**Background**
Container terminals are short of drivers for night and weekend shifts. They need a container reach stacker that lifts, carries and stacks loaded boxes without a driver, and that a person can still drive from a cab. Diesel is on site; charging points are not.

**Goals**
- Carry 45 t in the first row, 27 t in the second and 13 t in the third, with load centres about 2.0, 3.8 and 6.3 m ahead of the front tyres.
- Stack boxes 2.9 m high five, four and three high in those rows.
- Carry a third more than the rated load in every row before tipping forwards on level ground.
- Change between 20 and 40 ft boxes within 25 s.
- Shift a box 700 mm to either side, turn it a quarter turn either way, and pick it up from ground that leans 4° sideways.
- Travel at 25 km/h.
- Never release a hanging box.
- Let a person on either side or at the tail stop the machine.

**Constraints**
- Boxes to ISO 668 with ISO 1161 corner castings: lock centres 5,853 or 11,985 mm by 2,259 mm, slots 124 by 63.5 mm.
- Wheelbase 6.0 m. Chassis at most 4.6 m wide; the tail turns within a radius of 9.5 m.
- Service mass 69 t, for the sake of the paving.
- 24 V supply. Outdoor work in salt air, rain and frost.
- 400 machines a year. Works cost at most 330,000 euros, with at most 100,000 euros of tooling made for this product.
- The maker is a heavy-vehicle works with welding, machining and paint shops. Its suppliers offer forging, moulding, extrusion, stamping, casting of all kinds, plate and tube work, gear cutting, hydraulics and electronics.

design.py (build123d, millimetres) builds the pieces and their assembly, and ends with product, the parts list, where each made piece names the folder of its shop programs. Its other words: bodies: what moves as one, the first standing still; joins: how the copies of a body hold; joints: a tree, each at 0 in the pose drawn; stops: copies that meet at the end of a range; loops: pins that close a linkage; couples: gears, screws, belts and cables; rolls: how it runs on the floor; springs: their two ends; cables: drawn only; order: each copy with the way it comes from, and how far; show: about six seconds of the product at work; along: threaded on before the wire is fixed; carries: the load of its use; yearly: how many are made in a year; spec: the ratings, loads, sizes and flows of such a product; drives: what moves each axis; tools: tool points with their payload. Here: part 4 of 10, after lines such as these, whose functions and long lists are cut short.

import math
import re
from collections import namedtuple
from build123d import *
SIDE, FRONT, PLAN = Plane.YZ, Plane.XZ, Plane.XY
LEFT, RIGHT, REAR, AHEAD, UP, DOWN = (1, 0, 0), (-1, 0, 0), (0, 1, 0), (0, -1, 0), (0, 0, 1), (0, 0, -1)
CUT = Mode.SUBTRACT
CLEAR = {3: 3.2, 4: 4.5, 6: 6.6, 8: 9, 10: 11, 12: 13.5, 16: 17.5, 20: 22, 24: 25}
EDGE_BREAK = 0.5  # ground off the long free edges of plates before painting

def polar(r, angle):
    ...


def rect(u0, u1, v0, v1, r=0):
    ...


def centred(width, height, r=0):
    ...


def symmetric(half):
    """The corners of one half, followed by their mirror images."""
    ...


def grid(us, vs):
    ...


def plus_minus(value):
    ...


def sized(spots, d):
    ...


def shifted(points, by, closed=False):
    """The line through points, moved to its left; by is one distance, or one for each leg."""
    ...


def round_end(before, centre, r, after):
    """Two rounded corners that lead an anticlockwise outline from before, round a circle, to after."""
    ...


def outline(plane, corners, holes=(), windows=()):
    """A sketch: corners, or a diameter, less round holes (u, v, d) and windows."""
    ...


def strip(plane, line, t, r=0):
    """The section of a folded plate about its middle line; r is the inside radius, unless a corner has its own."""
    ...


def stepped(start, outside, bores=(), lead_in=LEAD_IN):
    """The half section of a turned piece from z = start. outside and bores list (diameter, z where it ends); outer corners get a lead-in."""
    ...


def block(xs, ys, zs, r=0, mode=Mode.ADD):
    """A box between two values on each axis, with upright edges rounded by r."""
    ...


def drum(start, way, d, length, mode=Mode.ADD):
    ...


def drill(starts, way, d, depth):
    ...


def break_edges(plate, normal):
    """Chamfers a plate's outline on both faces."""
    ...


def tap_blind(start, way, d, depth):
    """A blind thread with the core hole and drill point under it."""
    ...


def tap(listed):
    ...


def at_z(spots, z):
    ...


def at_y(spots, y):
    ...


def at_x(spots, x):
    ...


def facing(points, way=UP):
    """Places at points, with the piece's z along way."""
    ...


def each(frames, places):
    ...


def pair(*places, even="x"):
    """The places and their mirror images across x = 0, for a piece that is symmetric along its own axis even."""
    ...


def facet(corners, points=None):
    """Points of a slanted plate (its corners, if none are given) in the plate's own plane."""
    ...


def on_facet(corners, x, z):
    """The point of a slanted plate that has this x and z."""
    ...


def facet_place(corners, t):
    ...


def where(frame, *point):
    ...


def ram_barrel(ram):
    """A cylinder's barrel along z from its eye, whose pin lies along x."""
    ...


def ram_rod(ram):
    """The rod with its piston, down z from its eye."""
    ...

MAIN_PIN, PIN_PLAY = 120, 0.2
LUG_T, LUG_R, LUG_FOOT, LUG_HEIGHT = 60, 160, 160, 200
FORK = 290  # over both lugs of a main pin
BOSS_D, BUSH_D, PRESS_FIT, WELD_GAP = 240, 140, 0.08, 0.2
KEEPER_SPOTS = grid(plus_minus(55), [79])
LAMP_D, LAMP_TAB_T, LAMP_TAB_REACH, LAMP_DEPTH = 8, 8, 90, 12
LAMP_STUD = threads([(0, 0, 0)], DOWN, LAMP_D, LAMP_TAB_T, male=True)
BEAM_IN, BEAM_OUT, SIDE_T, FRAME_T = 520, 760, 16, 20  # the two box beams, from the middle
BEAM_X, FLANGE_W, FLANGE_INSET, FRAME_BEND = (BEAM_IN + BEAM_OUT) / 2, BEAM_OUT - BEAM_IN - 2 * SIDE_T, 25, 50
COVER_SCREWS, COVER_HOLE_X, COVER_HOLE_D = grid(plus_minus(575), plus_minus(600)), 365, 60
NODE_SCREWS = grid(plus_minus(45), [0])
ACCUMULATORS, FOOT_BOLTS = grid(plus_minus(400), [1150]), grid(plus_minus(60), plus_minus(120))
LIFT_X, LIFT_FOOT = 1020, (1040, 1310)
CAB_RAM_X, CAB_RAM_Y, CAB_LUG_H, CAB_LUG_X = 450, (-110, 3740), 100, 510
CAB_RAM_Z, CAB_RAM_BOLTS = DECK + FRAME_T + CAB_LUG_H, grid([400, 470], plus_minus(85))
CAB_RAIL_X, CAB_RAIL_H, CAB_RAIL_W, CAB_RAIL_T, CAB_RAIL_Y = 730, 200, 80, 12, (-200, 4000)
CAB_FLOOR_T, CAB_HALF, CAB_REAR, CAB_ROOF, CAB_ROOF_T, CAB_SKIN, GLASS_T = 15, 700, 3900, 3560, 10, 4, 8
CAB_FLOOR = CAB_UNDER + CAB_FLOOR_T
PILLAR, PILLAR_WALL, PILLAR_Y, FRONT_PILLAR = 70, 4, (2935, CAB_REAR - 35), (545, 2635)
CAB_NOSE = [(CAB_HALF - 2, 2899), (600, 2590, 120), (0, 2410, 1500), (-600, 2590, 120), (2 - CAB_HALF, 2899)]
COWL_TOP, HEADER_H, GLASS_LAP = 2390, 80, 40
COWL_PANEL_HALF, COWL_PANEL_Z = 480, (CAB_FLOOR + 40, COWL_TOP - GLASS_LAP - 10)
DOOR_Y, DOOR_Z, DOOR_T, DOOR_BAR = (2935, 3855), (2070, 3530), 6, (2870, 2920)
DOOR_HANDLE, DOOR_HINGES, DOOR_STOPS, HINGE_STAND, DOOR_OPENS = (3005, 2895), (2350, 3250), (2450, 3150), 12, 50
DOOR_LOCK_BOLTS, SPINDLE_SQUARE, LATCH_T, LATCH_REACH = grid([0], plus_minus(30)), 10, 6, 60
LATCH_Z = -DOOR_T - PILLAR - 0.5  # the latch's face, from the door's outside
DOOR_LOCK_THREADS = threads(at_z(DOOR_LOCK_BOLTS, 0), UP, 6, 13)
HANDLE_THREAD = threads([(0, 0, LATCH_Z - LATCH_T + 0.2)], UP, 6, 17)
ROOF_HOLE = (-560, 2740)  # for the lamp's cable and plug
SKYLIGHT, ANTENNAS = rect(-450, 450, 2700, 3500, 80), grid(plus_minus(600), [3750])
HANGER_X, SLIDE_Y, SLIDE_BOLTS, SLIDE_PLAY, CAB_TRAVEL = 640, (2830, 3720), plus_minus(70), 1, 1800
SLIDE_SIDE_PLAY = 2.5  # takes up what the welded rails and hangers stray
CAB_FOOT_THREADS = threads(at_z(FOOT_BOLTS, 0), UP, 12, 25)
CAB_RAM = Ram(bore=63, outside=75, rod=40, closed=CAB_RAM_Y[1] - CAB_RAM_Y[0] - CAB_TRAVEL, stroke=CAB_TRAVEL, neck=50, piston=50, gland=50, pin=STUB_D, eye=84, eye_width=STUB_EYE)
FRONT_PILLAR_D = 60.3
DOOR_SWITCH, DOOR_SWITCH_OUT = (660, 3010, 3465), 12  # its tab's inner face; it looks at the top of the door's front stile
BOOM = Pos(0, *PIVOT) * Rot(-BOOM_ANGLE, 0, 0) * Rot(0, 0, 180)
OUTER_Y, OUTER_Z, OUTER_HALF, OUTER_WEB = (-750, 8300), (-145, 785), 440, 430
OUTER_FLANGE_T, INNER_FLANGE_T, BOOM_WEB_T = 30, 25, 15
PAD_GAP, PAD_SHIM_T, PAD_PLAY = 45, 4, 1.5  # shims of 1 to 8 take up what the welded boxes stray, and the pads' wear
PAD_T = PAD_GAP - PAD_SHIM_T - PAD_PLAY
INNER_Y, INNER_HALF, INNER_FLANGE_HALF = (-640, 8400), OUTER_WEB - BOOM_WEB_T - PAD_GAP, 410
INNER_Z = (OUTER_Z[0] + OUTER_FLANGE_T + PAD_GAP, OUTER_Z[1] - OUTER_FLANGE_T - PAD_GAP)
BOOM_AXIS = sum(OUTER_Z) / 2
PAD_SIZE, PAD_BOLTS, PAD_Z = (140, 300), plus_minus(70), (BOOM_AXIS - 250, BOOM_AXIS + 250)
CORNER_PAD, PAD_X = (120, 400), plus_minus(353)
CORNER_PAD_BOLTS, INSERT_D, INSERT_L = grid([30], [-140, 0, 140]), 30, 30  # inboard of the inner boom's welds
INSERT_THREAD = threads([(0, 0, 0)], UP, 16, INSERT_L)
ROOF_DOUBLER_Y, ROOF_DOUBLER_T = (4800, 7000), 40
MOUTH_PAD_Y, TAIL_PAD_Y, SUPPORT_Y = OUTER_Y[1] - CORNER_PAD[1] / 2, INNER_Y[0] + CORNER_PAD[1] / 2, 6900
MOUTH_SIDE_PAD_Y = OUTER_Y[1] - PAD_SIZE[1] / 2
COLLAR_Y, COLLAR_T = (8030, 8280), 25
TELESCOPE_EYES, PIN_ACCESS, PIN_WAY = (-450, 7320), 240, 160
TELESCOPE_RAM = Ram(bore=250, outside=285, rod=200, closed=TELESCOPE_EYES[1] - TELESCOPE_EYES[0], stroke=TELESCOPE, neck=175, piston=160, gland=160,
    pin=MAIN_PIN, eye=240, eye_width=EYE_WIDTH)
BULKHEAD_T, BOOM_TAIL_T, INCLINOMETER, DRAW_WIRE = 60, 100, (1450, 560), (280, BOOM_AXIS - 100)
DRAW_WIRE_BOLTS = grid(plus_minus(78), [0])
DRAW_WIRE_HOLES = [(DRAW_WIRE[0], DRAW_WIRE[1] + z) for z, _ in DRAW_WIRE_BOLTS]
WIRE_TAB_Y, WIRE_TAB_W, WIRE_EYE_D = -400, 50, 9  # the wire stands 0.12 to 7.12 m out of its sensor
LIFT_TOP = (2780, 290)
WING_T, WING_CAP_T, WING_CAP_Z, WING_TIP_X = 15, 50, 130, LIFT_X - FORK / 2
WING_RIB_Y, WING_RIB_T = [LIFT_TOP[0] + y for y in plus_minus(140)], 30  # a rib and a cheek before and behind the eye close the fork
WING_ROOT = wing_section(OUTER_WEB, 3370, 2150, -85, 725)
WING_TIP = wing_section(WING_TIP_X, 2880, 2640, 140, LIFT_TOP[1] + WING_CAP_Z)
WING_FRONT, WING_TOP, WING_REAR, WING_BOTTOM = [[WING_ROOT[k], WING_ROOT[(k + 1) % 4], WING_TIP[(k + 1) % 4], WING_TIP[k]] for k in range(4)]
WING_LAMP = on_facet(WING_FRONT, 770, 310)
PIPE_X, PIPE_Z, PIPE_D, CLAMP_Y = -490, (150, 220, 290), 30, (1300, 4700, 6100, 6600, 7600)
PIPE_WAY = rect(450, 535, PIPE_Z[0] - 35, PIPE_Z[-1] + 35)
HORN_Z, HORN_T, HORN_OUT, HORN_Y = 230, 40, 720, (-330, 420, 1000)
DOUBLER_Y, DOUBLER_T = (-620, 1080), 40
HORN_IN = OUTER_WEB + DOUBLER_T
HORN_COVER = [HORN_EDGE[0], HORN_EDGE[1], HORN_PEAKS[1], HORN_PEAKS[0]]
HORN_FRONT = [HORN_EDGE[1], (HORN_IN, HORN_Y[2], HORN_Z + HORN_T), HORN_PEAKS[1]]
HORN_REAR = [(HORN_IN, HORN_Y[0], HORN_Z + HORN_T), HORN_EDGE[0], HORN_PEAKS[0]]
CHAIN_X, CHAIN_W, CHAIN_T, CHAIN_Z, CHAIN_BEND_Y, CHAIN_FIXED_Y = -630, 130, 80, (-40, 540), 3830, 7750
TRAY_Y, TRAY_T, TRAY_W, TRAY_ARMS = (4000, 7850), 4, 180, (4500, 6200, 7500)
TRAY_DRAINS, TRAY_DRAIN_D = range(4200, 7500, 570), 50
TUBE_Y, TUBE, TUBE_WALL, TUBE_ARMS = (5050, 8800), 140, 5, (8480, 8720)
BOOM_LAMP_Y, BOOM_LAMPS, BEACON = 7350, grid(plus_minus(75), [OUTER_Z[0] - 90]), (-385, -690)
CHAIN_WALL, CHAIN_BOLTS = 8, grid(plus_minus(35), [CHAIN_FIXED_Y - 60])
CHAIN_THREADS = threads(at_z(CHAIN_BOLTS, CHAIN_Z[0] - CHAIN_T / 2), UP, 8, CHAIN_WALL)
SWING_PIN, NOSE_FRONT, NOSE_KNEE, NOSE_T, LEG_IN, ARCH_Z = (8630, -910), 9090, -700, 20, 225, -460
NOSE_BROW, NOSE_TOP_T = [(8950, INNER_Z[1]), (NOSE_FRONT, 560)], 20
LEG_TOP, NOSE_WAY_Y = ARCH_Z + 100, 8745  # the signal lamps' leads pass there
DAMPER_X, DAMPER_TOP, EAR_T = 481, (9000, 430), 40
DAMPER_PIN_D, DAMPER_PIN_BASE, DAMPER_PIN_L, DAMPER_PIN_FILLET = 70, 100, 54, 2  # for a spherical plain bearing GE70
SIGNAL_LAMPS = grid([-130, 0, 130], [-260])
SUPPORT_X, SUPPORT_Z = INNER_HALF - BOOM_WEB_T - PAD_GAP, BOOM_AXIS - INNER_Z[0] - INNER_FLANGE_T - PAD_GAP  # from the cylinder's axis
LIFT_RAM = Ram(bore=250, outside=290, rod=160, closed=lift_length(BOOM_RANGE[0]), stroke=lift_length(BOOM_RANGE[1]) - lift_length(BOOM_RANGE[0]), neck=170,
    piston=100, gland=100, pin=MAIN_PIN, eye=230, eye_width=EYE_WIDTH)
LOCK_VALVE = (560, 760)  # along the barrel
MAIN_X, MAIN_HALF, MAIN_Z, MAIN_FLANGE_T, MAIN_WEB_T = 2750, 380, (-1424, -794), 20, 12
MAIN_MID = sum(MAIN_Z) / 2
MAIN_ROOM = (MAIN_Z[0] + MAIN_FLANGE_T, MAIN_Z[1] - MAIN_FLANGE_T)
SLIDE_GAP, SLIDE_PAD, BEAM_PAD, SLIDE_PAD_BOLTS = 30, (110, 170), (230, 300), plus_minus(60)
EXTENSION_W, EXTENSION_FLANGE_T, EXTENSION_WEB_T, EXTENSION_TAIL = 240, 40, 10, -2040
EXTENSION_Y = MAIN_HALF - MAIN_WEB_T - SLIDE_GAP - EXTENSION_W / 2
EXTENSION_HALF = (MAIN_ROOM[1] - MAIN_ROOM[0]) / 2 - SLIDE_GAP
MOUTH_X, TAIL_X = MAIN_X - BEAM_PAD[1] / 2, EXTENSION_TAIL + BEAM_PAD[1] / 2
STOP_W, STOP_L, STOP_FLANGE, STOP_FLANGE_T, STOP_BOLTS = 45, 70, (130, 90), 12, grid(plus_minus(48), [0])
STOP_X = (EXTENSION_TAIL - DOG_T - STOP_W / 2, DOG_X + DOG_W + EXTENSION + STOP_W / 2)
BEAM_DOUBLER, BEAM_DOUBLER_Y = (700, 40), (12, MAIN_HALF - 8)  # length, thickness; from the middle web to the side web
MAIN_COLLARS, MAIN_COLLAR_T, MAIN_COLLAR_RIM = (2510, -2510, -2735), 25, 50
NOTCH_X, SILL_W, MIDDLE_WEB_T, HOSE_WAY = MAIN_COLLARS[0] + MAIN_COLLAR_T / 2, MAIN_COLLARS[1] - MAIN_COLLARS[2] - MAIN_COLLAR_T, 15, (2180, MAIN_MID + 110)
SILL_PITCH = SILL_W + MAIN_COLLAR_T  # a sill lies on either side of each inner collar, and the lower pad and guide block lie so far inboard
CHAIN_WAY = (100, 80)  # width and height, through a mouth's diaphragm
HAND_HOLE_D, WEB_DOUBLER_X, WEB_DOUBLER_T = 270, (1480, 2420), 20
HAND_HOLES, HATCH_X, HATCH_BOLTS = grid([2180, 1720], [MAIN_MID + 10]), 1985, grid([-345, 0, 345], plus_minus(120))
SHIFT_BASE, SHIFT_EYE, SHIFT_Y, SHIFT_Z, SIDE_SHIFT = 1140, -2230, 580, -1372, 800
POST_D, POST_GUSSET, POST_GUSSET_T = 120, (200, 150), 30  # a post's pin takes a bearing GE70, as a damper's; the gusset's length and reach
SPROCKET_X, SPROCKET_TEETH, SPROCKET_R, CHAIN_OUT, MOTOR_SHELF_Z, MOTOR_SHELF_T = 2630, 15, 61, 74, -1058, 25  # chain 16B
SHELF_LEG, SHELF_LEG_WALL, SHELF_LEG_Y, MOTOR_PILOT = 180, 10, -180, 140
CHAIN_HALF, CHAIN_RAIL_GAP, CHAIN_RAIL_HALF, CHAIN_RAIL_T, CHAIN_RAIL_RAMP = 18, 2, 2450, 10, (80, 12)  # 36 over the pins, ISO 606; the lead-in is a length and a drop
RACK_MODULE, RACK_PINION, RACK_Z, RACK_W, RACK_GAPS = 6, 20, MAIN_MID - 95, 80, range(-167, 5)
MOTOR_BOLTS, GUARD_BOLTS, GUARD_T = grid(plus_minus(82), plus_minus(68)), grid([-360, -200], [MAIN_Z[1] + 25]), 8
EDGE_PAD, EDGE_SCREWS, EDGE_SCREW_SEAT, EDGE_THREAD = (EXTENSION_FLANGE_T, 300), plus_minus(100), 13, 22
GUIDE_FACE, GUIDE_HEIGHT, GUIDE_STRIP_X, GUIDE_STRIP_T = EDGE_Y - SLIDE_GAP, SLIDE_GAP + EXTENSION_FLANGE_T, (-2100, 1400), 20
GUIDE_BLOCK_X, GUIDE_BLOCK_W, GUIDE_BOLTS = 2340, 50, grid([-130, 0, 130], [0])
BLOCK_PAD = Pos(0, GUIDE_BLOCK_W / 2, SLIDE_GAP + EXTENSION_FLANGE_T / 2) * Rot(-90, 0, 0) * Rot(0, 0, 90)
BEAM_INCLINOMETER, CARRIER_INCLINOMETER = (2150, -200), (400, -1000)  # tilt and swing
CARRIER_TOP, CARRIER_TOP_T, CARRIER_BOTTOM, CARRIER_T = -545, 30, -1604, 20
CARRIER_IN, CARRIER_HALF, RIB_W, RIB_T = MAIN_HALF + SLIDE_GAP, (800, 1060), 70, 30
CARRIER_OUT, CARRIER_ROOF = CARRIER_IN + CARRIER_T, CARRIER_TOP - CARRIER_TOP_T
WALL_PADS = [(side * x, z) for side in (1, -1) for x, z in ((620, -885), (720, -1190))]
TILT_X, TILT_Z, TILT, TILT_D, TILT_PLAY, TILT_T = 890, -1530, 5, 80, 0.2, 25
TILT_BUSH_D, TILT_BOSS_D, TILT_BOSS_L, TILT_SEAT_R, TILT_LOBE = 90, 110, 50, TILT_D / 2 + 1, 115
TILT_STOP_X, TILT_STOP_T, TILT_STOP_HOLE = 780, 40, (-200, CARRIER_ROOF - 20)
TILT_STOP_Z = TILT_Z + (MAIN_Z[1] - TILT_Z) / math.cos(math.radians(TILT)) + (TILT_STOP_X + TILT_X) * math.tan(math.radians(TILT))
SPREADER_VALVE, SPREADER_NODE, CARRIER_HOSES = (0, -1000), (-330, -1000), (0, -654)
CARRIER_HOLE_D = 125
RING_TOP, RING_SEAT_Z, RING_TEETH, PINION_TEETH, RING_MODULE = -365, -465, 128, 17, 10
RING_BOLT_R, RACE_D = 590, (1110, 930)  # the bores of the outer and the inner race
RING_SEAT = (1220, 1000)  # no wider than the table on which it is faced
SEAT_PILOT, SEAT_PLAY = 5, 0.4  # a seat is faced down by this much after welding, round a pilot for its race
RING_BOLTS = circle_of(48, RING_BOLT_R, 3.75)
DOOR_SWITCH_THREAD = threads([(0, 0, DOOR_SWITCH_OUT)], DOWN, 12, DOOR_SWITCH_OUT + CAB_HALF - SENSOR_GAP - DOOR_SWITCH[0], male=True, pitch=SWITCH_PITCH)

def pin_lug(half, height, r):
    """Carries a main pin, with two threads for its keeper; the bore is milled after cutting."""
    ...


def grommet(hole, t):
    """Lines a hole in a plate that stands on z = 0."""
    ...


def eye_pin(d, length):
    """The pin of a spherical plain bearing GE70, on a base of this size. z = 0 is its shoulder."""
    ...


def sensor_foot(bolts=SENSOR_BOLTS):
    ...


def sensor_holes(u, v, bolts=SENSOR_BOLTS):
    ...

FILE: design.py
def make_front_pillar():
    with BuildPart() as part:
        extrude(outline(PLAN, FRONT_PILLAR_D, [(0, 0, FRONT_PILLAR_D - 2 * PILLAR_WALL)]), CAB_ROOF - CAB_FLOOR, dir=UP)
    return part.part


def make_cab_rail_tube():
    """Door sill and roof rail."""
    with BuildPart() as part:
        extrude(outline(FRONT, centred(PILLAR, PILLAR, 8), windows=[centred(PILLAR - 2 * PILLAR_WALL, PILLAR - 2 * PILLAR_WALL, 8 - PILLAR_WALL)]),
            (PILLAR_Y[1] - PILLAR_Y[0] - PILLAR) / 2, both=True)
    return part.part


def make_cab_cowl():
    with BuildPart() as part:
        extrude(strip(PLAN, CAB_NOSE, CAB_SKIN), COWL_TOP - CAB_FLOOR, dir=UP)
    return part.part


def make_cowl_panel():
    (x0, y0), (x1, y1), _ = shifted(CAB_NOSE[1:4], CAB_SKIN)
    y = y1 + (y0 - y1) * COWL_PANEL_HALF / x0
    line = [(COWL_PANEL_HALF, y), (x1, y1, CAB_NOSE[2][2] + CAB_SKIN), (-COWL_PANEL_HALF, y)]
    with BuildPart() as part:
        extrude(strip(PLAN, line, CAB_SKIN), COWL_PANEL_Z[1] - COWL_PANEL_Z[0], dir=UP)
    return part.part


def make_cab_header():
    with BuildPart() as part:
        extrude(strip(PLAN, CAB_NOSE, CAB_SKIN), HEADER_H, dir=DOWN)
    return part.part


def make_cab_back():
    with BuildPart() as part:
        extrude(outline(FRONT, rect(-CAB_HALF, CAB_HALF, CAB_FLOOR, CAB_ROOF), windows=[rect(-560, 560, 2560, 3430, 80)]), CAB_SKIN / 2, both=True)
    return part.part


def make_cab_roof():
    corners = [(CAB_HALF + 25, CAB_REAR + 70, 50), (CAB_HALF + 25, 2890, 200), (620, 2565, 140), (0, 2380, 1500)]
    with BuildPart() as part:
        extrude(outline(PLAN, symmetric(corners), [(*ROOF_HOLE, COVER_HOLE_D), *sized(ANTENNAS, LAMP_D)], [SKYLIGHT]), CAB_ROOF_T, dir=UP)
    return part.part


def make_door():
    (front, rear), (low, high), (y, z) = DOOR_Y, DOOR_Z, DOOR_HANDLE
    lower = [(front + 110, 2240, 50), (rear - 110, 2440, 150), (rear - 110, DOOR_BAR[0], 20), (front + 110, DOOR_BAR[0], 20)]
    holes = [(y, z, 17), *[(y + dy, z + dz, CLEAR[6]) for dy, dz in DOOR_LOCK_BOLTS]]
    with BuildPart() as part:
        extrude(outline(SIDE, rect(front, rear, low, high, 50), holes, [lower, rect(front + 110, rear - 110, DOOR_BAR[1], high - 80, 50)]), DOOR_T / 2,
            both=True)
    return part.part


def make_switch_tab():
    # Hangs under a roof rail
    top = CAB_ROOF - PILLAR - DOOR_SWITCH[2]
    with BuildPart() as part:
        extrude(outline(SIDE, [(-25, top), (-25, -25, 10), (25, -25, 10), (25, top)], [(0, 0, 12)]), LAMP_TAB_T / 2, both=True)
    return part.part


def make_door_switch():
    # The cab can travel only while it sees its door
    with BuildPart() as part:
        tap(DOOR_SWITCH_THREAD)
    return part.part


def make_door_hinge():
    """Its outer knuckles and pin, on the pillar."""
    with BuildPart() as part:
        for z in (-70, 30):
            drum((0, 0, z), UP, 20, 40)
            block((-HINGE_STAND, 0), (-6, 20), (z, z + 40))
        drum((0, 0, -70), UP, 10, 140)
    return part.part


def make_door_knuckle():
    with BuildPart() as part:
        drum((0, 0, -29.9), UP, 20, 59.8)
        block((0.5 - HINGE_STAND, 0), (-HINGE_STAND, 0), plus_minus(-29.9))
        drill([(0, 0, -30)], UP, 10.1, 60)
    return part.part


def make_door_stop():
    # Keeps the open door off the handrail
    face = [Vector(DOOR_T - HINGE_STAND, -y).rotate(Axis.Z, DOOR_OPENS) for y in (HINGE_STAND, 50)]
    corners = [(-HINGE_STAND, -5), (0, -5), *[(spot.X, spot.Y) for spot in face], (50, -18, 10), (50, 25, 30), (-HINGE_STAND, 25)]
    with BuildPart() as part:
        extrude(outline(PLAN, corners), 15 / 2, both=True)
    return part.part


def make_door_lock():
    with BuildPart() as part:
        extrude(outline(PLAN, centred(32, 84, 15)), 15, dir=UP)
        drum((0, 0, 0), UP, 32, 24)
        drill([(0, 0, 0)], UP, 16.1, 24)
        tap(DOOR_LOCK_THREADS)
    return part.part


def make_door_handle():
    with BuildPart() as part:
        block((-14, 14), (-70, 70), (24.1, 45), 10)
        drum((0, 0, LATCH_Z), UP, 16, 30 - LATCH_Z)
        block(plus_minus(SPINDLE_SQUARE / 2), plus_minus(SPINDLE_SQUARE / 2), (LATCH_Z - LATCH_T + 0.2, LATCH_Z), 1)
        tap(HANDLE_THREAD)
    return part.part


def make_door_latch():
    # Turns behind the front pillar. Its long end opens the door from inside
    with BuildPart() as part:
        extrude(outline(PLAN, rect(-LATCH_REACH, 100, -16, 16, 15), windows=[centred(SPINDLE_SQUARE + 0.3, SPINDLE_SQUARE + 0.3)]), LATCH_T, dir=DOWN)
    return part.part


def make_latch_washer():
    with BuildPart() as part:
        extrude(outline(PLAN, 12, [(0, 0, 6.4)]), 1.6, dir=UP)
    return part.part


def make_slide_block():
    # Runs in the cab rail
    thickness = CAB_RAIL_X - CAB_RAIL_T - HANGER_X - SLIDE_SIDE_PLAY
    with BuildPart() as part:
        extrude(outline(PLAN, centred(CAB_RAIL_H - 2 * CAB_RAIL_T - SLIDE_PLAY, 240), sized(grid([0], SLIDE_BOLTS), 16)), thickness, dir=UP)
        chamfer(part.faces().sort_by(Axis.Z)[-1].outer_wire().edges(), 3)
    return part.part


def make_seat():
    with BuildPart() as part:
        block((-170, 170), (-190, 190), (0, 360), 30)
        extrude(outline(SIDE, [(-280, 360, 40), (240, 360, 40), (380, 1080, 50), (280, 1100, 45), (150, 490, 60), (-280, 500, 50)]), 250, both=True)
        extrude(outline(SIDE, [(290, 1060), (370, 1060), (400, 1300, 40), (300, 1300, 40)]), 130, both=True)
        tap(CAB_FOOT_THREADS)
    return part.part


def make_steering_column():
    with BuildPart() as part:
        block((-90, 90), (-150, 150), (0, 60), 20)
        axis = Plane((0, -40, 40), z_dir=(0, 0.3, 1))
        drum(axis.origin, axis.z_dir, 100, 740)
        with Locations(axis.offset(730)):
            Torus(175, 16)
            Box(340, 50, 16)
        tap(CAB_FOOT_THREADS)
    return part.part


def make_console():
    with BuildPart() as part:
        extrude(outline(SIDE, [(-160, 0), (160, 0), (200, 640, 30), (-330, 640, 30), (-330, 560, 30), (-160, 480)]), 90, both=True)
        drum((0, -150, 640), UP, 50, 170)
        block((-90, 90), (-320, -290), (630, 860), 8)
        tap(CAB_FOOT_THREADS)
    return part.part


def make_windscreen():
    line = [(*spot, *[r + CAB_SKIN for r in corner[2:]]) for spot, corner in zip(shifted(CAB_NOSE, (CAB_SKIN + GLASS_T) / 2), CAB_NOSE)]
    with BuildPart() as part:
        extrude(strip(PLAN, line, GLASS_T), CAB_ROOF - HEADER_H - COWL_TOP + 2 * GLASS_LAP, dir=UP)
    return part.part


def make_door_glass():
    with BuildPart() as part:
        extrude(outline(SIDE, rect(DOOR_Y[0] + 90, DOOR_Y[1] - 80, 2200, DOOR_Z[1] - 55, 30)), 2.5, both=True)
    return part.part


def make_rear_glass():
    with BuildPart() as part:
        extrude(outline(FRONT, rect(-590, 590, 2530, 3460, 100)), 5, dir=REAR)
    return part.part


def make_roof_glass():
    with BuildPart() as part:
        extrude(outline(PLAN, [(*c, 100) for c in shifted(SKYLIGHT, -30, closed=True)]), GLASS_T, dir=UP)
    return part.part


def make_cab_grommet():
    with BuildPart() as part:
        grommet(COVER_HOLE_D, CAB_FLOOR_T)
    return part.part


def make_roof_grommet():
    with BuildPart() as part:
        grommet(COVER_HOLE_D, CAB_ROOF_T)
    return part.part


def make_antenna():
    with BuildPart() as part:
        revolve(outline(FRONT, [(0, 0), (70, 0), (70, 35, 25), (0, 50)]), Axis.Z)
        tap(LAMP_STUD)
    return part.part


def make_cab_ram_foot():
    # Bolted on once the cab is in its rails
    with BuildPart() as part:
        extrude(outline(PLAN, rect(370, CAB_LUG_X + 30, -108, 108, 10), sized(CAB_RAM_BOLTS, CLEAR[12])), FRAME_T, dir=UP)
    return part.part


def make_cab_barrel():
    with BuildPart() as part:
        ram_barrel(CAB_RAM)
    return part.part


def make_cab_rod():
    with BuildPart() as part:
        ram_rod(CAB_RAM)
    return part.part


# ---- Boom


def flange_holes(y):
    return sized([(x - math.copysign(dx, x), y + dy) for x in PAD_X for dx, dy in CORNER_PAD_BOLTS], CLEAR[16])


def web_holes(y):
    return sized([(y + dy, z) for z in PAD_Z for dy in PAD_BOLTS], CLEAR[16])


def pad_bolts(pads, t, spots=PAD_BOLTS):
    return each(pads, facing(at_z(grid([0], spots), -t), DOWN))


def corner_spots(pads, z, way=UP):
    return each(pads, facing(at_z(CORNER_PAD_BOLTS, z), way))


def make_outer_flange():
    with BuildPart() as part:
        extrude(outline(PLAN, rect(-OUTER_HALF, OUTER_HALF, *OUTER_Y), [*flange_holes(MOUTH_PAD_Y), (*BEACON, LAMP_D)]), OUTER_FLANGE_T / 2, both=True)
        break_edges(part, Axis.Z)
    return part.part


def make_roof_doubler():
    # Welded all round on the top flange, where the tail pads press over the last 1.8 m of stroke
    with BuildPart() as part:
        extrude(outline(PLAN, rect(15 - OUTER_HALF, OUTER_HALF - 15, *ROOF_DOUBLER_Y, 150)), ROOF_DOUBLER_T, dir=UP)
        break_edges(part, Axis.Z)
    return part.part


def make_outer_web():
    holes = [*web_holes(MOUTH_SIDE_PAD_Y), (TELESCOPE_EYES[0], BOOM_AXIS, PIN_ACCESS), *sized(sensor_holes(*INCLINOMETER), 6)]
    with BuildPart() as part:
        extrude(outline(SIDE, rect(*OUTER_Y, OUTER_Z[0] + OUTER_FLANGE_T, OUTER_Z[1] - OUTER_FLANGE_T), holes), BOOM_WEB_T / 2, both=True)
    return part.part


def make_boom_tail_plate():
    """Takes the thrust of the telescope cylinder across to the webs."""
    half = OUTER_WEB - BOOM_WEB_T
    with BuildPart() as part:
        extrude(outline(FRONT, rect(-half, half, BOOM_AXIS - 250, BOOM_AXIS + 250), [(-DRAW_WIRE[0], BOOM_AXIS, 140)]), BOOM_TAIL_T / 2, both=True)
        for spot in at_y(DRAW_WIRE_HOLES, BOOM_TAIL_T / 2):
            tap_blind(spot, AHEAD, 6, LAMP_DEPTH)
    return part.part


def make_mouth_collar():
    low, high = OUTER_Z
    section = symmetric([(OUTER_HALF, low), (OUTER_HALF, low + OUTER_FLANGE_T), (OUTER_WEB, low + OUTER_FLANGE_T), (OUTER_WEB, high - OUTER_FLANGE_T),
        (OUTER_HALF, high - OUTER_FLANGE_T), (OUTER_HALF, high)])
    corners = symmetric([(200, low - 110, 60), (280, low - 150, 60), (545, low - 150, 170), (545, high + 70, 100)])
    with BuildPart() as part:
        extrude(outline(FRONT, corners, windows=[shifted(section, -WELD_GAP / 2, closed=True)]), COLLAR_T / 2, both=True)
        break_edges(part, Axis.Y)
    return part.part


def wing_plate(corners, holes=(), piped=False):
    way = [[(*c, 15) for c in facet(corners, [on_facet(corners, x, z) for x, z, _ in PIPE_WAY])]] if piped else []
    extrude(outline(PLAN, facet(corners), holes, way), WING_T / 2, both=True)


def facet_pair(corners):
    return pair(BOOM * facet_place(corners, WING_T), even="z")


def make_wing_bottom():
    """Four plates form the pyramid that carries a lift cylinder's eye."""
    with BuildPart() as part:
        wing_plate(WING_BOTTOM)
    return part.part


def make_wing_front():
    with BuildPart() as part:
        wing_plate(WING_FRONT, sized(facet(WING_FRONT, [WING_LAMP]), LAMP_D), piped=True)
    return part.part


def make_wing_rear():
    with BuildPart() as part:
        wing_plate(WING_REAR, piped=True)
    return part.part


def make_wing_top():
    with BuildPart() as part:
        wing_plate(WING_TOP)
    return part.part


def make_wing_lug():
    with BuildPart() as part:
        extrude(outline(PLAN, [(y - LIFT_TOP[0], z - LIFT_TOP[1]) for _, y, z in WING_TIP], [(0, 0, MAIN_PIN), *sized(KEEPER_SPOTS, 16)]), LUG_T / 2, both=True)
    return part.part


def make_wing_cap():
    with BuildPart() as part:
        extrude(outline(PLAN, [(WING_TIP_X + 15, -190), (LIFT_X + FORK / 2 + 10, -180, 10), (LIFT_X + FORK / 2 + 10, 180, 10), (WING_TIP_X + 15, 380)]),
            WING_CAP_T / 2, both=True)
    return part.part


def make_wing_outer_lug():
    with BuildPart() as part:
        pin_lug(LUG_FOOT, WING_CAP_Z, LUG_R - 20)
    return part.part

def make_wing_cheek():
    # Ties the two lugs of a lift fork under its cap
    with BuildPart() as part:
        extrude(outline(FRONT, rect(WING_TIP_X + LUG_T, WING_TIP_X + FORK - LUG_T, 0, WING_CAP_Z)), WING_RIB_T / 2, both=True)
    return part.part


def make_wing_rib():
    # Carries a fork's cap back over the wing to the boom's top flange
    root, tip = shifted([corner[::2] for corner in (WING_ROOT[1], WING_TIP[1])], WING_T)
    foot = root[1] + (OUTER_HALF - root[0]) * (tip[1] - root[1]) / (tip[0] - root[0])
    edge, end, cap = WING_TIP_X + 12, WING_TIP_X + FORK, LIFT_TOP[1] + WING_CAP_Z + WING_CAP_T  # a root gap of 3 at the cap's edge
    corners = [(OUTER_HALF, foot), tip, (edge, tip[1]), (edge, cap), (end, cap), (end, cap + 20), (edge, cap + 150, 300), (OUTER_HALF, OUTER_Z[1])]
    with BuildPart() as part:
        extrude(outline(FRONT, corners), WING_RIB_T / 2, both=True)
    return part.part


def make_horn_doubler():
    # Carries a horn's moment from its floor and peak out to both flanges
    with BuildPart() as part:
        extrude(outline(SIDE, rect(*DOUBLER_Y, OUTER_Z[0] + OUTER_FLANGE_T, OUTER_Z[1] - OUTER_FLANGE_T, 60), [(TELESCOPE_EYES[0], BOOM_AXIS, PIN_ACCESS)]),
            DOUBLER_T / 2, both=True)
    return part.part


def make_horn_floor():
    """The horns reach over the towers and carry the pivot ears."""
    with BuildPart() as part:
        extrude(outline(PLAN, [(HORN_IN, HORN_Y[0]), (HORN_OUT, HORN_Y[0]), (HORN_OUT, HORN_Y[1]), (HORN_IN, HORN_Y[2])]), HORN_T / 2, both=True)
    return part.part


def make_horn_rear():
    with BuildPart() as part:
        wing_plate(HORN_REAR)
    return part.part


def make_horn_cover():
    with BuildPart() as part:
        wing_plate(HORN_COVER)
    return part.part


def make_horn_front():
    with BuildPart() as part:
        wing_plate(HORN_FRONT)
    return part.part


def make_pivot_ear():
    top = [(HORN_Y[1] - 20, HORN_Z), (HORN_Y[0] + 30, HORN_Z)]
    with BuildPart() as part:
        extrude(outline(SIDE, [*top, *round_end(top[1], (0, 0), 180, top[0])], [(0, 0, BOSS_D + WELD_GAP)]), LUG_T / 2, both=True)
    return part.part


def make_tray_arm():
    floor = CHAIN_Z[0] - CHAIN_T / 2 - TRAY_T
    with BuildPart() as part:
        extrude(outline(FRONT, [(-250, OUTER_Z[0]), (-OUTER_HALF, OUTER_Z[0]), (-OUTER_HALF, floor), (CHAIN_X - TRAY_W / 2, floor),
            (CHAIN_X - TRAY_W / 2, floor - 25), (-OUTER_HALF, OUTER_Z[0] - 40), (-250, OUTER_Z[0] - 20)]), 6, both=True)
    return part.part


def folded_tray():
    with BuildPart() as part:
        extrude(strip(FRONT, symmetric([(TRAY_W / 2, 90), (TRAY_W / 2, -TRAY_T / 2)]), TRAY_T, 8), (TRAY_Y[1] - TRAY_Y[0]) / 2, both=True)
        drill([(x, y - sum(TRAY_Y) / 2, 0) for x, y in CHAIN_BOLTS], DOWN, CLEAR[8], TRAY_T)
        drill([(0, y - sum(TRAY_Y) / 2, 0) for y in TRAY_DRAINS], DOWN, TRAY_DRAIN_D, TRAY_T)
    return part.part


def make_chain_tray():
    with BuildPart() as part:
        add(folded_tray())
        chamfer(part.edges().filter_by(Axis.Y).group_by(Axis.Z)[-1], EDGE_BREAK)
    return part.part


def make_lamp_bar():
    with BuildPart() as part:
        extrude(outline(FRONT, symmetric([(120, OUTER_Z[0] - 125, 30), (160, OUTER_Z[0])]), sized(BOOM_LAMPS, LAMP_D)), LAMP_TAB_T, dir=AHEAD)
    return part.part


def make_pipe_clamp():
    with BuildPart() as part:
        extrude(outline(FRONT, rect(PIPE_X - 28, -OUTER_WEB, PIPE_Z[0] - 35, PIPE_Z[-1] + 35), sized(grid([PIPE_X], PIPE_Z), PIPE_D + 2)), 18, both=True)
    return part.part


def make_draw_wire_sensor():
    with BuildPart() as part:
        revolve(stepped(0, [(130, 90), (60, 130)], lead_in=3), Axis.Z)
        sensor_foot(DRAW_WIRE_BOLTS)
    return part.part


# ---- Inner boom and nose


def make_inner_flange():
    """It overhangs the webs, so that the corner pads lie close to both booms' webs."""
    corners = symmetric([(INNER_FLANGE_HALF, INNER_Y[0]), (INNER_FLANGE_HALF, OUTER_Y[1]), (INNER_HALF + 10, INNER_Y[1])])
    with BuildPart() as part:
        extrude(outline(PLAN, corners, flange_holes(TAIL_PAD_Y)), INNER_FLANGE_T / 2, both=True)
    return part.part


def make_inner_web():
    holes = [*web_holes(TAIL_PAD_Y), (TELESCOPE_EYES[0], BOOM_AXIS, PIN_WAY), (TELESCOPE_EYES[1], BOOM_AXIS, PIN_ACCESS)]
    with BuildPart() as part:
        extrude(outline(SIDE, rect(*INNER_Y, INNER_Z[0] + INNER_FLANGE_T, INNER_Z[1] - INNER_FLANGE_T), holes), BOOM_WEB_T / 2, both=True)
    return part.part


def make_bulkhead():
    # The telescope rod pushes here
    with BuildPart() as part:
        extrude(outline(FRONT, centred(2 * (INNER_HALF - BOOM_WEB_T), INNER_Z[1] - INNER_Z[0] - 2 * INNER_FLANGE_T, 25)), BULKHEAD_T / 2, both=True)
    return part.part


def make_wire_tab():
    # Welded inside the inner boom's tail; the draw wire's clip hooks into its eye
    r, root = WIRE_TAB_W / 2, INNER_HALF - BOOM_WEB_T - DRAW_WIRE[0]
    with BuildPart() as part:
        extrude(outline(FRONT, [(root, -r), (root, r), (-r, r, 20), (-r, -r, 20)], [(0, 0, WIRE_EYE_D)]), LAMP_TAB_T / 2, both=True)
    return part.part


def leg_corners(rear, front):
    heel, knee = (rear, NOSE_KNEE - 50), (front, NOSE_KNEE)
    return [heel, *round_end(heel, SWING_PIN, 200, knee), knee]


def make_nose_cheek():
    corners = [(INNER_Y[1], INNER_Z[1]), *leg_corners(INNER_Y[1], NOSE_FRONT), *[(*c, 80) for c in NOSE_BROW[::-1]]]
    with BuildPart() as part:
        extrude(outline(SIDE, corners, [(*SWING_PIN, BOSS_D + WELD_GAP)]), NOSE_T / 2, both=True)
    return part.part


def arched(top, arch):
    half = INNER_HALF - NOSE_T
    return symmetric([(LEG_IN, arch, 90), (LEG_IN, NOSE_KNEE), (half, NOSE_KNEE), (half, top)])


def make_nose_back():
    with BuildPart() as part:
        extrude(outline(FRONT, arched(INNER_Z[0] + INNER_FLANGE_T, ARCH_Z + 40), sized(SIGNAL_LAMPS, LAMP_D)), NOSE_T / 2, both=True)
    return part.part


def make_nose_leg():
    rear, front = INNER_Y[1] + NOSE_T, NOSE_FRONT - NOSE_T
    with BuildPart() as part:
        extrude(outline(SIDE, [(rear, LEG_TOP), *leg_corners(rear, front), (front, LEG_TOP)], [(*SWING_PIN, BOSS_D + WELD_GAP)]), NOSE_T / 2,
            both=True)
    return part.part


def make_nose_face():
    with BuildPart() as part:
        extrude(outline(FRONT, arched(NOSE_BROW[1][1] - 20, ARCH_Z)), NOSE_T / 2, both=True)
    return part.part


def make_nose_diaphragm():
    # One closes the nose over its legs, and one carries the boom's lower flange on to its face
    half = INNER_HALF - NOSE_T
    with BuildPart() as part:
        extrude(outline(PLAN, rect(-half, half, INNER_Y[1] + NOSE_T, NOSE_FRONT - NOSE_T), [(0, NOSE_WAY_Y, CARRIER_HOLE_D)]), NOSE_T, dir=UP)
    return part.part


def make_nose_top():
    """Butt-welded in line with the boom's upper flange. S690QL is bent to three times its thickness."""
    line = shifted([(INNER_Y[1], INNER_Z[1]), *NOSE_BROW], [NOSE_TOP_T / 2 - INNER_FLANGE_T, -FLANGE_INSET])
    with BuildPart() as part:
        extrude(strip(SIDE, line, NOSE_TOP_T, 3 * NOSE_TOP_T), INNER_HALF - NOSE_T, both=True)
    return part.part


def make_leg_flange():
    with BuildPart() as part:
        extrude(outline(PLAN, centred(INNER_HALF - 2 * NOSE_T - LEG_IN, 420)), BOOM_WEB_T / 2, both=True)
    return part.part


def make_nose_ear():
    """Carries a damper's upper eye, and is the nose's lifting eye."""
    foot = [(-150, -130), (88, -130)]
    with BuildPart() as part:
        extrude(outline(SIDE, [(*foot[0], 30), (*foot[1], 30), *round_end(foot[1], (-30, 260), 70, foot[0])], [(0, 0, DAMPER_PIN_BASE + WELD_GAP), (-30, 260, 50)]),
            EAR_T / 2, both=True)
    return part.part


def make_tube_arm():
    with BuildPart() as part:
        extrude(outline(FRONT, [(-INNER_HALF, -TUBE), (-INNER_HALF, TUBE), (CHAIN_X + TUBE / 2, TUBE / 2 - 12), (CHAIN_X + TUBE / 2, 12 - TUBE / 2)]), 6,
            both=True)
    return part.part


def make_carrier_tube():
    """Takes the hoses from the drag chain to the nose."""
    with BuildPart() as part:
        extrude(outline(FRONT, centred(TUBE, TUBE, 10), windows=[centred(TUBE - 2 * TUBE_WALL, TUBE - 2 * TUBE_WALL, 10 - TUBE_WALL)]),
            (TUBE_Y[1] - TUBE_Y[0]) / 2, both=True)
    return part.part


def nylon_pad(size, thickness, bolts, d):
    """Cast nylon with a lead-in all round. Its greased face slides; its dry back holds by friction, and the bolts keep it in place."""
    body = extrude(outline(PLAN, centred(*size), sized(grid([0], bolts), d)), thickness, dir=UP)
    chamfer(body.faces().sort_by(Axis.Z)[-1].outer_wire().edges(), 3)


def make_corner_pad():
    # Cast nylon that carries the boom's moment from web to web; three steel inserts take its friction
    with BuildPart() as part:
        body = extrude(outline(PLAN, centred(*CORNER_PAD), sized(CORNER_PAD_BOLTS, INSERT_D)), PAD_T, dir=UP)
        chamfer(body.faces().sort_by(Axis.Z)[-1].outer_wire().edges(), 3)
    return part.part


def make_pad_insert():
    with BuildPart() as part:
        revolve(stepped(0, [(INSERT_D + 0.1, INSERT_L)], lead_in=0.5), Axis.Z)
        tap(INSERT_THREAD)
    return part.part


def make_pad_shim():
    # Chosen at assembly, and again as a pad wears, to set the boom's play
    with BuildPart() as part:
        extrude(outline(PLAN, centred(*CORNER_PAD), sized(CORNER_PAD_BOLTS, CLEAR[16])), PAD_SHIM_T, dir=UP)
    return part.part


def make_boom_pad():
    with BuildPart() as part:
        nylon_pad(PAD_SIZE, PAD_T, PAD_BOLTS, 16)
    return part.part


def shim(size, thickness, bolts, d):
    extrude(outline(PLAN, centred(*size), sized(grid([0], bolts), CLEAR[d])), thickness, dir=UP)


def make_side_shim():
    # Sets the boom's side play, and the cylinder's in its guide
    with BuildPart() as part:
        shim(PAD_SIZE, PAD_SHIM_T, PAD_BOLTS, 16)
    return part.part


def make_telescope_barrel():
    # Four pads guide its free end in the inner boom, so that it can't buckle
    along, root = SUPPORT_Y - TELESCOPE_EYES[0], TELESCOPE_RAM.bore / 2 + 5
    web, foot = (along - 25, along + 25), (along - 140, along + 140)
    with BuildPart() as part:
        ram_barrel(TELESCOPE_RAM)
        for way in (1, -1):
            block((-50, 50), (way * root, way * SUPPORT_Z), web)
            block((way * root, way * SUPPORT_X), (-50, 50), web)
            block((-70, 70), (way * SUPPORT_Z, way * (SUPPORT_Z - FRAME_T)), foot)
            block((way * SUPPORT_X, way * (SUPPORT_X - FRAME_T)), (-70, 70), foot)
            drill([(0, way * SUPPORT_Z, along + y) for y in PAD_BOLTS], (0, -way, 0), CLEAR[16], FRAME_T)
            drill([(way * SUPPORT_X, 0, along + y) for y in PAD_BOLTS], (-way, 0, 0), CLEAR[16], FRAME_T)
    return part.part


def make_telescope_rod():
    with BuildPart() as part:
        ram_rod(TELESCOPE_RAM)
    return part.part


def make_signal_lamp():
    """Landed, locked and unlocked."""
    with BuildPart() as part:
        revolve(outline(FRONT, [(0, 0), (45, 0), (45, 40, 15), (0, 45)]), Axis.Z)
        tap(LAMP_STUD)
    return part.part


def make_drag_chain():
    # Its upper end hangs in two anchors on the carrier tube and rolls out with it. Drawn as one stiff piece on the outer boom
    low, high = CHAIN_Z
    line = [(TUBE_Y[0] - 2, high), (CHAIN_BEND_Y, high), (CHAIN_BEND_Y, low), (CHAIN_FIXED_Y, low)]
    bend = (high - low - CHAIN_T) / 2
    first = CHAIN_BEND_Y + bend + CHAIN_T / 2
    joints = [(y, z) for z, end in ((high, TUBE_Y[0]), (low, CHAIN_FIXED_Y)) for y in range(round(first), end - 40, 125)]
    joints += [(first + u, (low + high) / 2 + v) for u, v in [polar(bend + CHAIN_T / 2, angle) for angle in range(115, 250, 26)]]
    with BuildPart() as part:
        extrude(strip(SIDE, line, CHAIN_T, bend), CHAIN_W / 2, both=True)
        extrude(strip(SIDE, line, CHAIN_T - 2 * CHAIN_WALL, bend + CHAIN_WALL), CHAIN_W / 2 - CHAIN_WALL, both=True, mode=CUT)
        drill(at_x(joints, -CHAIN_W / 2), LEFT, 44, CHAIN_WALL / 2)
        tap(CHAIN_THREADS)
    return part.part


def make_inclinometer():
    with BuildPart() as part:
        block((-40, 40), (-30, 30), (0, 35), 8)
        sensor_foot()
    return part.part


def make_beacon():
    with BuildPart() as part:
        revolve(outline(FRONT, [(0, 0), (22, 0), (22, 90), (55, 100), (55, 200, 25), (0, 205)]), Axis.Z)
        tap(LAMP_STUD)
    return part.part


# ---- Lift cylinders


def make_lift_barrel():
    with BuildPart() as part:
        ram_barrel(LIFT_RAM)
        end = LIFT_RAM.neck + LIFT_RAM.outside - LIFT_RAM.bore + LIFT_RAM.piston + LIFT_RAM.stroke + LIFT_RAM.gland
        revolve(stepped(end - 260, [(LIFT_RAM.outside + 16, end - 60)], [(LIFT_RAM.outside - 10, end - 60)], 2), Axis.Z)
        block((-70, 70), (130, 230), LOCK_VALVE, 12)
        drum((0, 160, LOCK_VALVE[1]), UP, 38, end - 200 - LOCK_VALVE[1])
    return part.part


def make_lift_rod():
    with BuildPart() as part:
        ram_rod(LIFT_RAM)
    return part.part


# ---- Spreader


def mouth_holes(side, across, set_back=0):
    return sized([(side * (MOUTH_X - set_back + dx), across) for dx in SLIDE_PAD_BOLTS], CLEAR[10])


def make_main_bottom():
    stops = [(side * x, side * EXTENSION_Y) for side in (1, -1) for x in STOP_X]
    drains = [*mouth_holes(1, EXTENSION_Y), *mouth_holes(-1, -EXTENSION_Y)]  # open through the outboard sills
    holes = [*mouth_holes(1, EXTENSION_Y, SILL_PITCH), *mouth_holes(-1, -EXTENSION_Y, SILL_PITCH), *guide_holes(SILL_PITCH), *drains,
        *sized([(x + u, y + v) for x, y in stops for u, v in STOP_BOLTS], 12)]
    windows = [[(x + u, y + v, r) for u, v, r in centred(STOP_W + 0.6, STOP_L + 0.6, 6)] for x, y in stops]
    with BuildPart() as part:
        extrude(outline(PLAN, centred(2 * MAIN_X, 2 * MAIN_HALF), holes, windows), MAIN_FLANGE_T, dir=UP)
    return part.part


def make_guide_strip():
    # An edge pad of an extension beam's tail runs along it
    with BuildPart() as part:
        extrude(outline(FRONT, rect(*GUIDE_STRIP_X, *plus_minus(-GUIDE_HEIGHT / 2))), GUIDE_STRIP_T / 2, both=True)
    return part.part


def make_guide_block():
    # Carries an edge pad near the mouth. It is bolted from outside once the beam's tail has passed
    with BuildPart() as part:
        block(plus_minus(EDGE_PAD[1] / 2), plus_minus(GUIDE_BLOCK_W / 2), (0, GUIDE_HEIGHT))
        for spot in at_z(GUIDE_BOLTS, 0):
            tap_blind(spot, UP, 16, 30)
        for y in EDGE_SCREWS:
            tap_blind(where(BLOCK_PAD, 0, y, 0), AHEAD, 8, EDGE_THREAD)
    return part.part


def guide_holes(set_back=0):
    return sized([(side * (GUIDE_BLOCK_X - set_back + x), side * (GUIDE_FACE - GUIDE_BLOCK_W / 2)) for side in (1, -1) for x, _ in GUIDE_BOLTS], CLEAR[16])


def make_middle_web():
    # Halves the span of both flanges under the pads, and runs on below the pinions
    (low, high), step = MAIN_ROOM, RACK_Z - RACK_W / 2 - 10
    with BuildPart() as part:
        extrude(outline(FRONT, symmetric([(MAIN_X, low), (MAIN_X, step), (NOTCH_X - 5, step, 20), (NOTCH_X - 5, high)]), [(*HOSE_WAY, 160)]), MIDDLE_WEB_T / 2,
            both=True)
    return part.part


def make_chain_rail():
    # A strand of the chain sags onto it; both ends are folded down to lead the pins on
    (length, drop), level = CHAIN_RAIL_RAMP, -CHAIN_RAIL_T / 2
    with BuildPart() as part:
        line = symmetric([(CHAIN_RAIL_HALF, level - drop), (CHAIN_RAIL_HALF - length, level)])
        extrude(strip(FRONT.offset(-MIDDLE_WEB_T / 2), line, CHAIN_RAIL_T, 20), CHAIN_OUT + 6 - MIDDLE_WEB_T / 2, dir=REAR)
    return part.part


def make_shelf_leg():
    """A square tube, which takes the motor's torque down to the main beam."""
    inside = SHELF_LEG - 2 * SHELF_LEG_WALL
    with BuildPart() as part:
        extrude(outline(PLAN, centred(SHELF_LEG, SHELF_LEG, 2 * SHELF_LEG_WALL), windows=[centred(inside, inside, SHELF_LEG_WALL)]),
            MOTOR_SHELF_Z - MOTOR_SHELF_T - MAIN_ROOM[0], dir=UP)
    return part.part


def make_motor_shelf():
    """Its bore locates the motor; the small hole vents the leg."""
    holes = [(0, 0, MOTOR_PILOT), (0, SHELF_LEG_Y, 40), *sized(MOTOR_BOLTS, 12)]
    with BuildPart() as part:
        extrude(outline(PLAN, rect(-102, 102, SHELF_LEG_Y - 102, 92, 10), holes), MOTOR_SHELF_T, dir=DOWN)
    return part.part


def make_main_front_web():
    """It ends short at the left, where the motor stands."""
    holes = [*mouth_holes(-1, MAIN_MID), *[(-x, z, HAND_HOLE_D) for x, z in HAND_HOLES], *sized([(HATCH_X + x, MAIN_MID + z) for x, z in HATCH_BOLTS], 8)]
    with BuildPart() as part:
        extrude(outline(FRONT, rect(-MAIN_X, NOTCH_X, *MAIN_ROOM), holes, [rect(HATCH_X - 300, HATCH_X + 300, MAIN_MID - 85, MAIN_MID + 85, 85)]),
            MAIN_WEB_T / 2, both=True)
    return part.part


def make_main_rear_web():
    holes = [*mouth_holes(1, MAIN_MID), *[(side * x, z, HAND_HOLE_D) for x, z in HAND_HOLES for side in (1, -1)]]
    with BuildPart() as part:
        extrude(outline(FRONT, rect(-MAIN_X, MAIN_X, *MAIN_ROOM), holes), MAIN_WEB_T / 2, both=True)
    return part.part


def make_main_top():
    edge = EXTENSION_Y - EXTENSION_W / 2 + 5
    corners = [(-MAIN_X, -MAIN_HALF), (NOTCH_X, -MAIN_HALF), (NOTCH_X, edge, 20), (MAIN_X, edge), (MAIN_X, MAIN_HALF), (-MAIN_X, MAIN_HALF)]
    with BuildPart() as part:
        extrude(outline(PLAN, corners, [*mouth_holes(1, EXTENSION_Y), *mouth_holes(-1, -EXTENSION_Y), *guide_holes(), (-SPROCKET_X, 0, 140),
            *sized(sensor_holes(*BEAM_INCLINOMETER), 6), *sized([(x - SPROCKET_X, y) for x, y in FOOT_BOLTS], 12)]), MAIN_FLANGE_T, dir=DOWN)
        break_edges(part, Axis.Z)
    return part.part


def make_beam_doubler():
    # Welded all round on the roof, where an extension beam's tail pad presses at 40 ft
    length, thickness = BEAM_DOUBLER
    with BuildPart() as part:
        extrude(outline(PLAN, rect(-length / 2, length / 2, *BEAM_DOUBLER_Y, 60)), thickness, dir=UP)
    return part.part


def make_mouth_diaphragm():
    # Closes the empty cell beside a mouth, in line with the collar, so that all three webs share the pad's load
    (low, high), (width, height) = MAIN_ROOM, CHAIN_WAY
    side, middle = MAIN_WEB_T - MAIN_HALF, -MIDDLE_WEB_T / 2
    under, over = MAIN_MID - height / 2, MAIN_MID + height / 2
    way = [(middle, under), (middle - width, under, 30), (middle - width, over, 30), (middle, over)]
    with BuildPart() as part:
        extrude(outline(SIDE, [(side, low), (middle, low), *way, (middle, high), (side, high)]), MAIN_COLLAR_T / 2, both=True)
    return part.part


def make_web_doubler():
    # Inside the web beside a mouth, welded all round and in both hand holes, past which it carries the shear
    corners = rect(*WEB_DOUBLER_X, MAIN_MID - EXTENSION_HALF, MAIN_MID + EXTENSION_HALF, 100)
    with BuildPart() as part:
        extrude(outline(FRONT, corners, sized(HAND_HOLES, HAND_HOLE_D)), WEB_DOUBLER_T / 2, both=True)
    return part.part


def make_main_collar():
    window = shifted(rect(-MAIN_HALF, MAIN_HALF, *MAIN_Z), -WELD_GAP / 2, closed=True)
    with BuildPart() as part:
        extrude(outline(SIDE, [(*c, 30) for c in shifted(window, -MAIN_COLLAR_RIM, closed=True)], sized(GUARD_BOLTS, 12), [window]), MAIN_COLLAR_T / 2,
            both=True)
    return part.part


def shift_post(face):
    """Carries an eye of a side-shift cylinder, from a face this far from the middle."""
    eye_pin(POST_D, SHIFT_Y - DAMPER_PIN_L / 2 - face)


def make_shift_post():
    with BuildPart() as part:
        shift_post(MAIN_HALF)
    return part.part


def make_post_gusset():
    r, (length, reach) = POST_D / 2, POST_GUSSET
    with BuildPart() as part:
        extrude(outline(PLAN, [(r, 0), (r + length, 0), (r + length, -15), (r + 15, -reach), (r, -reach)]), POST_GUSSET_T / 2, both=True)
    return part.part


def make_mouth_sill():
    # Two of them, with a collar between, carry the lower pad of a mouth
    with BuildPart() as part:
        extrude(outline(PLAN, rect(NOTCH_X, NOTCH_X + SILL_W, -MAIN_HALF, MAIN_HALF), mouth_holes(1, EXTENSION_Y)), MAIN_COLLAR_RIM, dir=DOWN)
    return part.part


def make_extension_stop():
    # Put in from below, through the main beam's floor. A dog of an extension beam meets it at 20 or at 40 ft
    with BuildPart() as part:
        extrude(outline(PLAN, centred(*STOP_FLANGE, 8), sized(STOP_BOLTS, CLEAR[12])), STOP_FLANGE_T, dir=UP)
        extrude(outline(PLAN.offset(STOP_FLANGE_T), centred(STOP_W, STOP_L, 6)), MAIN_FLANGE_T + SLIDE_GAP - 5, dir=UP)
    return part.part


def make_hatch():
    with BuildPart() as part:
        extrude(outline(FRONT, centred(750, 300, 20), sized(HATCH_BOLTS, CLEAR[8])), CAB_SKIN, dir=AHEAD)
    return part.part


# ---- Carrier and tilt frames


def carrier_wall(holes):
    r, low, high = TILT_SEAT_R, TILT_Z - TILT_D / 2, TILT_Z + 2 * TILT_X * math.sin(math.radians(TILT)) + TILT_D / 2
    slot = [(-TILT_X - r, low, r), (r - TILT_X, low, r), (r - TILT_X, TILT_Z + 30), (r + 10 - TILT_X, high, r), (-TILT_X - r, high, r)]
    lobe = [(TILT_X - 130, CARRIER_BOTTOM), *[(TILT_X + x, TILT_Z - TILT_LOBE, 30) for x in (-80, 80)], (TILT_X + 130, CARRIER_BOTTOM)]
    holes = [*holes, (TILT_X, TILT_Z, TILT_BOSS_D + WELD_GAP), *sized([(x, z + dz) for x, z in WALL_PADS for dz in SLIDE_PAD_BOLTS], CLEAR[10])]
    extrude(outline(FRONT, symmetric([*lobe, (CARRIER_HALF[1], CARRIER_BOTTOM), (CARRIER_HALF[0], CARRIER_ROOF)]), holes, [slot]), CARRIER_T / 2, both=True)


def make_carrier_top():
    with BuildPart() as part:
        extrude(outline(PLAN, centred(1700, 1080, 30), [(0, 0, 500)]), CARRIER_TOP_T, dir=DOWN)
        break_edges(part, Axis.Z)
    return part.part


def race_seat(ring, t, pilot, bolts, d):
    revolve(stepped(0, [(ring[0], t), (pilot - SEAT_PLAY, t + SEAT_PILOT)], [(ring[1], t + SEAT_PILOT)], 0), Axis.Z)
    drill(at_z(bolts, 0), UP, d, t)

def make_ring_seat():
    """Faced and drilled after welding."""
    with BuildPart() as part:
        race_seat(RING_SEAT, RING_SEAT_Z - CARRIER_TOP, RACE_D[0], RING_BOLTS, 20)
    return part.part


def make_tilt_stop():
    """One at each end of the carrier holds the main beam down when that end has risen, over two of its webs. A lamp's cable passes the hole."""
    with BuildPart() as part:
        extrude(outline(SIDE, rect(-CARRIER_IN, 0, TILT_STOP_Z, CARRIER_ROOF), [(*TILT_STOP_HOLE, 14)]), TILT_STOP_T, dir=RIGHT)
    return part.part


def make_carrier_front_wall():
    """The tilt frame turns in the hole at the left, and rises in the slot at the right."""
    with BuildPart() as part:
        carrier_wall([(230, -850, 60)])
    return part.part


def make_carrier_rear_wall():
    valve = sized([(SPREADER_VALVE[0] + x, SPREADER_VALVE[1] + z) for x, z in FOOT_BOLTS], 12)
    with BuildPart() as part:
        carrier_wall([(*CARRIER_HOSES, CARRIER_HOLE_D), *sized(sensor_holes(*CARRIER_INCLINOMETER), 6), *valve,
            *sized([(SPREADER_NODE[0] + x, SPREADER_NODE[1]) for x, _ in NODE_SCREWS], 6)])
    return part.part


def make_tilt_seat():
    # Widens the foot of a wall's slot, where the right shaft lies
    r, low = TILT_SEAT_R, -TILT_D / 2
    corners = symmetric([(70, 10 - TILT_LOBE, 25), (95, -60, 25), (95, 70, 10), (r + 4, 70), (r, 30), (r, low, r)])
    with BuildPart() as part:
        extrude(outline(FRONT, corners), (TILT_BOSS_L - CARRIER_T) / 2, both=True)
    return part.part
